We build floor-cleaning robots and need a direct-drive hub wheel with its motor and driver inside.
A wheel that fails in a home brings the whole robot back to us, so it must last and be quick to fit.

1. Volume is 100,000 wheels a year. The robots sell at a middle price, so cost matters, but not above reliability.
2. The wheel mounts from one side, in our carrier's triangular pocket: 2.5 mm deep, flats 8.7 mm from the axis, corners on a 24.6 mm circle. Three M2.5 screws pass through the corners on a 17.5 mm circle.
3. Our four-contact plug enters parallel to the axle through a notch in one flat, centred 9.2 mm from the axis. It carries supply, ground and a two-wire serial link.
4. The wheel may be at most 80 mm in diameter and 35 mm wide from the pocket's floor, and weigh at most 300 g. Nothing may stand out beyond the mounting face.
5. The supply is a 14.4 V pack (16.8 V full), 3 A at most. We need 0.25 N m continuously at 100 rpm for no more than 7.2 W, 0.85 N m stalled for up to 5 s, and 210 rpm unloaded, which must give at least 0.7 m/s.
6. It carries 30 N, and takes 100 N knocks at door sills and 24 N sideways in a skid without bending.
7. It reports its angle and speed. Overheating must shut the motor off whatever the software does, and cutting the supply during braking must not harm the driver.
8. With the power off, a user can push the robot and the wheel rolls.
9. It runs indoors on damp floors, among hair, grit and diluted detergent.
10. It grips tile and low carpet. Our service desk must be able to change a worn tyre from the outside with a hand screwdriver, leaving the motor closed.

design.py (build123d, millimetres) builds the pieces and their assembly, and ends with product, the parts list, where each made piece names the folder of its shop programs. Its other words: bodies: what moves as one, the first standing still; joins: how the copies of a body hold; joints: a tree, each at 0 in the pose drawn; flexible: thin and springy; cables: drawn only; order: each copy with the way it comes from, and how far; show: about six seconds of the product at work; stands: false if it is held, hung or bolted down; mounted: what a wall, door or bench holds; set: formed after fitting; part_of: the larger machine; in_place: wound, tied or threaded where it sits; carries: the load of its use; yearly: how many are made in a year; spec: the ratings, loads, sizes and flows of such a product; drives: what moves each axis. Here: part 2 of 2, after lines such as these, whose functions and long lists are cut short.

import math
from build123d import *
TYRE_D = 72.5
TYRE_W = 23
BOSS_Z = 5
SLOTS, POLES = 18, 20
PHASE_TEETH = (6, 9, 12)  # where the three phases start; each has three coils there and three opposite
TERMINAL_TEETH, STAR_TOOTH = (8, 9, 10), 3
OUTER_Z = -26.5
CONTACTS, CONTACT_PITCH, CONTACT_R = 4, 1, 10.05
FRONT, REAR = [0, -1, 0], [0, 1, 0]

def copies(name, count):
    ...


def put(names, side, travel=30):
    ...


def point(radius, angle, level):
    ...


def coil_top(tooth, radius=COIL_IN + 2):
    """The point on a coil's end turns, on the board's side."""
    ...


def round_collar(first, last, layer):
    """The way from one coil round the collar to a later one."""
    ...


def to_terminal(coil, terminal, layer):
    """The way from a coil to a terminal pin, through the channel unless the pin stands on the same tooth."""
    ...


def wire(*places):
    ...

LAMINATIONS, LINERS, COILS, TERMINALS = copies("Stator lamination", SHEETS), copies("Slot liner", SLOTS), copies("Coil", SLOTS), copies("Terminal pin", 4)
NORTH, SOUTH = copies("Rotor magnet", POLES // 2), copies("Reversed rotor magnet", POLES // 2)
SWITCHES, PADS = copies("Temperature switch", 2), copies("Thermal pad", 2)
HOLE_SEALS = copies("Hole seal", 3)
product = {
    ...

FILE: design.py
    # Rails: VM, 14.4 V (16.8 V at most), 0.5 A rated and 3 A peak, from the host's pack through socket contacts 1 and 2, a 3 A fuse and a surge clamp
    #   (27.6 V at most, under the 30 V of the transistors, their drivers and the regulator and the 50 V of the capacitors);
    #   +3V3, 40 mA, from the board's regulator, for the controller, the three Hall sensors, the thermistor and the temperature switches, which all sit on the board.
    # Motor: three gate drivers and six transistors (12 A) feed three terminal pins, and each of these six coils to the star pin.
    #   In every group of three coils the middle one is wound the other way round. The drivers limit the gates to 13 V and hold the bridge off until the controller
    #   commands it, and either temperature switch on the winding shuts them off at 85 C, whatever the controller does.
    # Commands come by UART on contacts 3 and 4. Braking is electrical; the host stops the wheel by command and by cutting VM.
    "cables": [
        *[wire(*to_terminal(tooth, terminal, 0)) for tooth, terminal in zip(PHASE_TEETH, TERMINAL_TEETH)],
        *[wire(coil_top(tooth), coil_top(tooth + 1)) for first in range(0, SLOTS, 3) for tooth in (first, first + 1)],  # within a group of three coils
        *[wire(*round_collar(tooth + 2, tooth + SLOTS // 2, k)) for k, tooth in enumerate(PHASE_TEETH)],  # across to the opposite group
        *[wire(*to_terminal(tooth + SLOTS // 2 + 2, SLOTS + STAR_TOOTH, k)) for k, tooth in enumerate(PHASE_TEETH)],  # star point
    ],
    "order": [
        {"put": ["Base-1"]},
        put(["Bearing outer ring-1", "Bearing inner ring-1"], FRONT),
        put("Bearing spacer-1", REAR),
        put("Wave washer-1", REAR),
        put(["Bearing outer ring-2", "Bearing inner ring-2"], REAR),
        {"group": "driver", "steps": [{"put": ["Driver board-1"]}, put(SWITCHES, REAR), put(["Socket-1", *copies("Socket contact", CONTACTS)], FRONT)]},
        put("@driver", REAR),
        put(copies("Board screw", 3), REAR),
        {"put": ["Window sealant-1"], "in_place": "poured"},
        put(PADS, REAR),
        {"group": "wound stator", "steps": [{"put": LAMINATIONS[:1]}, *[put(name, REAR) for name in LAMINATIONS[1:]],
                                            put("Insulator-2", REAR), put(LINERS, FRONT), put("Insulator-1", FRONT), put(TERMINALS, FRONT),
                                            *[{"put": COILS[k::SLOTS // 3], "in_place": "wound"} for k in range(SLOTS // 3)]]},  # three flyers wind at once, one for each phase
        put("@wound stator", REAR),  # its flat engages 7 before the pins reach the board, and guides them into their holes
        {"group": "rotor", "steps": [{"put": ["Rotor cup-1"]}, put("Shaft-1", FRONT), put(HOLE_SEALS, FRONT), put("Magnet cage-1", FRONT), put(NORTH, FRONT), put(SOUTH, FRONT)]},  # the two kinds alternate
        put("@rotor", REAR, 40),
        put("Shim-1", FRONT),
        put("Dust shield-1", FRONT),
        put("Nut-1", FRONT),
        {"group": "sealed cover", "steps": [{"put": ["Inner cover-1"]}, put("Felt ring-1", REAR)]},
        put("@sealed cover", FRONT),
        put("Tyre-1", REAR),
        put("Outer cover-1", REAR),
        put(copies("Cover screw", 3), REAR),
    ],
    "show": [{"move": {"wheel": 720}, "seconds": 3, "steady": True}, {"move": {"wheel": 630}, "seconds": 1}, {"move": {"wheel": 0}, "seconds": 2}],
    "carries": [{"on": ["Tyre-1"], "newtons": 30, "way": [0, 0, 1]}],
    "stands": False,
    "mounted": ["Base-1"],
    "part_of": "floor-cleaning robot",
    "spec": {"size": [TYRE_D, BOSS_Z - OUTER_Z, TYRE_D], "grams": 280, "volts": 14.4, "watts": 7.2, "mates": [["Base-1", "PCD 17.5"]],
             "loads": [{"joint": "wheel", "newton_metres": 0.85},
                       {"on": "Tyre-1", "newtons": 100, "way": [0, 0, 1], "at": point(TYRE_D / 2, -90, -TYRE_W / 4)},  # a knock at a door sill
                       {"on": "Tyre-1", "newtons": 24, "way": FRONT, "at": point(TYRE_D / 2, -90, -TYRE_W / 4)}]},  # skidding sideways under the rated load
}
